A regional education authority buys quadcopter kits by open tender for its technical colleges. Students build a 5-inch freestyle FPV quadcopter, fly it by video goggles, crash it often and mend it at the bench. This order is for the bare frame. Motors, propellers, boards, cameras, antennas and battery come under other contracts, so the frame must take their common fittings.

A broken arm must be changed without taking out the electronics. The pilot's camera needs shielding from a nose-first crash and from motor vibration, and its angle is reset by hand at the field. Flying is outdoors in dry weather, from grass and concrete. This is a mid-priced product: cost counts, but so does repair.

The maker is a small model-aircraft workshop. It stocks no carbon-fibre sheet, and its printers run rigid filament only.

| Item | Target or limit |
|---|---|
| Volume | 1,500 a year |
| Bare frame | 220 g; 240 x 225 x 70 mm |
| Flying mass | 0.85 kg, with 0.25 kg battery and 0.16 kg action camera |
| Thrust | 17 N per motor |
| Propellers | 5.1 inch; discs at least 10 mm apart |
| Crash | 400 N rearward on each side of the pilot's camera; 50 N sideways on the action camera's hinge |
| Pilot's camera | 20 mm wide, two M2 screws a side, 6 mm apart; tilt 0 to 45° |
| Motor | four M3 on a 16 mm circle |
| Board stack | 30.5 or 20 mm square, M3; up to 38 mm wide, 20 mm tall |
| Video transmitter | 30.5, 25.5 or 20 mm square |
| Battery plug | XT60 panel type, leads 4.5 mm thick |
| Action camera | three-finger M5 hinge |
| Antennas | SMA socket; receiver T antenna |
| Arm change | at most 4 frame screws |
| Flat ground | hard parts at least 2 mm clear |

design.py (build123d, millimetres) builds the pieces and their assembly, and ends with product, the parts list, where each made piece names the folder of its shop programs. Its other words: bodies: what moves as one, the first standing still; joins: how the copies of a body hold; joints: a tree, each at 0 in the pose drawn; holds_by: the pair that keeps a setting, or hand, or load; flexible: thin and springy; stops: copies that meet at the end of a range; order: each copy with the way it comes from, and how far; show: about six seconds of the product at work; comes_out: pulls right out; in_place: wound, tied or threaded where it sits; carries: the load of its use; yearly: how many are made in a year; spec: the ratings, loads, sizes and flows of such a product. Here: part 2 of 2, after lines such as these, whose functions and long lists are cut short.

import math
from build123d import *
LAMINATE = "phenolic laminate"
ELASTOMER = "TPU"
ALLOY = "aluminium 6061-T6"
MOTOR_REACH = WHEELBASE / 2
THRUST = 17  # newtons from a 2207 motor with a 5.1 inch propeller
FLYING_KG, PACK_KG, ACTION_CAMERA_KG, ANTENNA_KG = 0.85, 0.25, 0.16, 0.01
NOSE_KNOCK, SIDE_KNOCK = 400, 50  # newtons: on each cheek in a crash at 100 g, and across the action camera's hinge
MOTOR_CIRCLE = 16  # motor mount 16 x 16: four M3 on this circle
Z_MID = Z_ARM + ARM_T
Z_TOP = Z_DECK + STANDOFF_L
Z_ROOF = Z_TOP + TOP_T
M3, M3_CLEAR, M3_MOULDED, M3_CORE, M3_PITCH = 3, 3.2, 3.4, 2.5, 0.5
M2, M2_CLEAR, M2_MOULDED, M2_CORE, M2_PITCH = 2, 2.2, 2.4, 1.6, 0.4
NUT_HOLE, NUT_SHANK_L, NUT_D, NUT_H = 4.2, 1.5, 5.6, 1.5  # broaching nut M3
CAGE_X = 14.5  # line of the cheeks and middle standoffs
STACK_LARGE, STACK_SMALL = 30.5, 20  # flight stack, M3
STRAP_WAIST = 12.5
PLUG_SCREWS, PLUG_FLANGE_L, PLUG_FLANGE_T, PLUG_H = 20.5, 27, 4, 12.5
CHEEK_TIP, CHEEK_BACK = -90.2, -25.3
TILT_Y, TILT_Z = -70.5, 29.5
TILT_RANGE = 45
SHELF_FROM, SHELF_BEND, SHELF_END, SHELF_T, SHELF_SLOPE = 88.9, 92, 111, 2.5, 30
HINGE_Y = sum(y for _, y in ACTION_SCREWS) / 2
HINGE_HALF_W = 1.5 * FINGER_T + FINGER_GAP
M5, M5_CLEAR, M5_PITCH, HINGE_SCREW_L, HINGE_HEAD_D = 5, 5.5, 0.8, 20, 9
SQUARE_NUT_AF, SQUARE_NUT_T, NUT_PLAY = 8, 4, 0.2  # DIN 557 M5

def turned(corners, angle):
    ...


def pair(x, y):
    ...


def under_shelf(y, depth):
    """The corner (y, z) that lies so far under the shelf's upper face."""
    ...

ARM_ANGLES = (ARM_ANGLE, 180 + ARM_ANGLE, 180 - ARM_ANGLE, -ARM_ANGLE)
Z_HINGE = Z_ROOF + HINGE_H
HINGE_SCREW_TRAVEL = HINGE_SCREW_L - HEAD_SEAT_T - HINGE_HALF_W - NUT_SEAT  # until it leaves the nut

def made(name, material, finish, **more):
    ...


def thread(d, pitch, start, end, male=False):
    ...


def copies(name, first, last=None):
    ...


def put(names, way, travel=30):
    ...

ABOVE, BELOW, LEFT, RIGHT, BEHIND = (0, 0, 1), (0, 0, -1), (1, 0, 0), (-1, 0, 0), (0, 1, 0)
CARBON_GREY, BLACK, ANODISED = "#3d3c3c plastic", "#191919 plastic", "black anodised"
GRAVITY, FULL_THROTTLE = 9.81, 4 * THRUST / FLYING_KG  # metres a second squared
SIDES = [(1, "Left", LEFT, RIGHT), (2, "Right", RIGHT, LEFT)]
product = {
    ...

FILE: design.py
    "pieces": {
        **made("Bottom plate", LAMINATE, CARBON_GREY),
        **made("Mid plate", LAMINATE, CARBON_GREY),
        **made("Top plate", LAMINATE, CARBON_GREY),
        **made("Key", LAMINATE, CARBON_GREY),
        **made("Arm", LAMINATE, CARBON_GREY),
        **made("Left cheek", ALLOY, ANODISED),
        **made("Right cheek", ALLOY, ANODISED),
        **made("Standoff", ALLOY, ANODISED),
        **made("Camera pad", "silicone", "black rubber"),
        **made("Battery pad", "rubber", "black rubber"),
        **made("Camera mount", ELASTOMER, BLACK),
        **made("Skid", ELASTOMER, BLACK),
        **made("Left panel", ELASTOMER, BLACK),
        **made("Right panel", ELASTOMER, BLACK),
        **made("Receiver holder", ELASTOMER, BLACK),
        **made("Receiver antenna mount", ELASTOMER, BLACK),
        **made("Video antenna mount", ELASTOMER, BLACK),
        **made("Action camera mount", ELASTOMER, BLACK),
        "Battery strap": {"bought": "rubber-coated hook-and-loop webbing strap 20 x 250", "material": "fabric", "finish": "black fabric", "grams": 4, "flexible": True},
        "Power plug": {"bought": "XT60 male panel plug with brass M2.5 inserts, 60 A", "material": "PA6", "finish": BLACK, "grams": 2.6,
                       "threads": [thread(2.5, 0.45, (x, y, 0), (x, y, PLUG_FLANGE_T)) for x, y in pair(PLUG_SCREWS / 2, 0)]},
        "Plug contact": {"bought": "XT60 male panel plug with brass M2.5 inserts, 60 A", "material": "brass C360", "finish": "brass", "grams": 1.1},
        "Press nut": {"bought": "knurled broaching nut M3 for laminate", "material": "free-cutting steel 11SMnPb30", "finish": "zinc steel",
                      "threads": [thread(M3, M3_PITCH, (0, 0, NUT_H), (0, 0, -NUT_SHANK_L))]},
        "Clamp screw": {"bought": "ISO7380 M3x14", "finish": "chrome"},
        "Root screw": {"bought": "ISO7380 M3x16", "finish": "chrome"},
        "Plate screw": {"bought": "ISO7380 M3x6", "finish": "chrome"},
        "Mount screw": {"bought": "ISO7380 M3x8", "finish": "chrome"},
        "Holder screw": {"bought": "ISO7380 M3x10", "finish": "chrome"},
        "Washer": {"bought": "ISO7089 M3", "finish": "chrome"},
        "Plug screw": {"bought": "ISO7380 M2.5x6", "finish": "blackened steel"},
        "Panel screw": {"bought": "wide-head socket screw M2 x 4", "material": "bolt steel 23MnB4", "finish": "blackened steel", "threads": [thread(M2, M2_PITCH, (0, 0, 0), (0, 0, -4), True)]},
        "Hinge screw": {"bought": "low-head socket screw M5 x 20", "material": "bolt steel 23MnB4", "finish": "chrome", "threads": [thread(M5, M5_PITCH, (0, 0, 0), (0, 0, -HINGE_SCREW_L), True)]},
        "Square nut": {"bought": "square nut DIN 557 M5", "material": "mild steel S235", "finish": "zinc steel", "threads": [thread(M5, M5_PITCH, (0, 0, 0), (0, 0, SQUARE_NUT_T))]},
    },
    "bodies": {"frame": [], "left camera mount": ["Camera mount-1"], "right camera mount": ["Camera mount-2"], "hinge screw": ["Hinge screw-1"]},
    "joins": [
        *[[nut, "Mid plate-1", "press"] for nut in copies("Press nut", 1, 10)],
        *[[f"Skid-{k}", f"Arm-{k}", "snap"] for k in range(1, 5)],  # for flight the two outer motor screws clamp each skid
        *[[f"Camera pad-{k}", f"{side} cheek-1", "snap"] for k, side, _, _ in SIDES],
        *[[contact, "Power plug-1", "press"] for contact in copies("Plug contact", 1, 2)],
        ["Square nut-1", "Action camera mount-1", "snap"],
        ["Battery pad-1", "Top plate-1", "glue"],  # self-adhesive back
        *[[strap, "Top plate-1", "tie"] for strap in copies("Battery strap", 1, 2)],  # drawn through its buckle and shut by hook and loop
    ],
    "joints": [
        # The buyer's camera is screwed to both mounts and makes the two tilts one
        *[{"name": f"{side.lower()} tilt", "type": "hinge", "on": "frame", "moves": f"{side.lower()} camera mount", "at": [out[0] * CAGE_X, TILT_Y, TILT_Z],
           "axis": RIGHT, "range": [0, TILT_RANGE],
           "holds_by": [f"Camera pad-{k}", f"Camera mount-{k}"]} for k, side, out, _ in SIDES],
        {"name": "action camera clamp", "type": "screw", "on": "frame", "moves": "hinge screw", "at": [0, HINGE_Y, Z_HINGE], "axis": [1, 0, 0],
         "pitch": M5_PITCH, "range": [0, round(360 * HINGE_SCREW_TRAVEL / M5_PITCH)], "comes_out": True, "holds_by": ["Hinge screw-1", "Action camera mount-1"]},
    ],
    "stops": [{"joint": f"{side.lower()} tilt", "at": end, "between": [f"Camera mount-{k}", f"Camera pad-{k}"]} for k, side, _, _ in SIDES for end in (0, TILT_RANGE)],
    "order": [
        put(["Bottom plate-1"], ABOVE),
        put(["Key-1"], ABOVE),
        *[put([arm], ABOVE) for arm in copies("Arm", 1, 4)],
        {"group": "deck", "steps": [put(["Mid plate-1"], ABOVE), put(copies("Press nut", 1, 10), ABOVE)]},
        put(["@deck"], ABOVE),
        put(copies("Clamp screw", 1, 6), BELOW),
        *[step for k, side, out, inward in SIDES for step in (
            {"group": side, "steps": [put([f"{side} cheek-1"], ABOVE), put([f"Camera pad-{k}"], inward, 10), put([f"Camera mount-{k}"], inward, 10)]},
            put([f"@{side}"], ABOVE, 40))],
        put(copies("Mount screw", 1, 2), BELOW),
        put(copies("Standoff", 1, 4), ABOVE),
        put(copies("Root screw", 1, 4), BELOW),
        put(["Receiver holder-1"], BEHIND, 60),
        put(copies("Washer", 1, 2), BELOW),
        put(copies("Holder screw", 1, 2), BELOW),
        put(["Receiver antenna mount-1"], ABOVE),
        put(["Video antenna mount-1"], ABOVE),
        put(["Left panel-1", "Right panel-1"], ABOVE),
        *[put([f"Panel screw-{k}"], out) for k, _, out, _ in SIDES],
        {"group": "roof", "steps": [put(["Top plate-1"], ABOVE), put(["Power plug-1", *copies("Plug contact", 1, 2)], ABOVE),
                                    put(copies("Plug screw", 1, 2), BELOW), put(["Battery pad-1"], ABOVE)]},
        put(["@roof"], ABOVE),
        put(copies("Plate screw", 1, 6), ABOVE),
        put(["Action camera mount-1"], ABOVE),
        put(copies("Washer", 3, 6), ABOVE),
        put(copies("Mount screw", 3, 6), ABOVE),
        put(["Square nut-1"], ABOVE),
        put(["Hinge screw-1"], LEFT),
        {"put": copies("Battery strap", 1, 2), "in_place": "wound"},
        *[put([f"Skid-{k}"], (*turned([(1, 0)], a)[0], 0)) for k, a in enumerate(ARM_ANGLES, 1)],
    ],
    "show": [
        {"move": {"left tilt": TILT_RANGE, "right tilt": TILT_RANGE}, "seconds": 1.5},
        {"move": {"action camera clamp": 1440}, "seconds": 1.5},
        {"move": {"action camera clamp": 0}, "seconds": 1.5},
        {"move": {"left tilt": 0, "right tilt": 0}, "seconds": 1.5},
    ],
    "carries": [{"on": ["Battery pad-1"], "newtons": GRAVITY * PACK_KG}, {"on": ["Action camera mount-1"], "newtons": GRAVITY * ACTION_CAMERA_KG}],
    "spec": {
        "size": [214, 199, None],
        "grams": 208,
        "mates": [["Arm-1", f"PCD {MOTOR_CIRCLE}"], ["Mid plate-1", f"holes {STACK_LARGE}"], ["Mid plate-1", f"holes {STACK_SMALL}"]],
        "loads": [
            *[{"on": f"Arm-{k}", "newtons": THRUST, "way": ABOVE, "at": [*turned([(MOTOR_REACH, 0)], a)[0], Z_MID]} for k, a in enumerate(ARM_ANGLES, 1)],
            {"on": "Top plate-1", "newtons": FULL_THROTTLE * PACK_KG, "way": BELOW, "at": [STRAP_WAIST - 3, 0, Z_ROOF]},
            {"on": "Action camera mount-1", "newtons": FULL_THROTTLE * ACTION_CAMERA_KG, "way": BELOW, "at": [0, HINGE_Y, Z_HINGE]},
            {"on": "Action camera mount-1", "newtons": SIDE_KNOCK, "way": RIGHT, "at": [HINGE_HALF_W, HINGE_Y, Z_HINGE]},
            {"on": "Video antenna mount-1", "newtons": FULL_THROTTLE * ANTENNA_KG, "way": BELOW, "at": [0, SHELF_END, Z_TOP + under_shelf(SHELF_END, 0)[1]]},
            *[{"on": f"{side} cheek-1", "newtons": NOSE_KNOCK, "way": BEHIND, "at": [out[0] * CAGE_X, CHEEK_TIP, TILT_Z]} for _, side, out, _ in SIDES],
        ],
    },
}
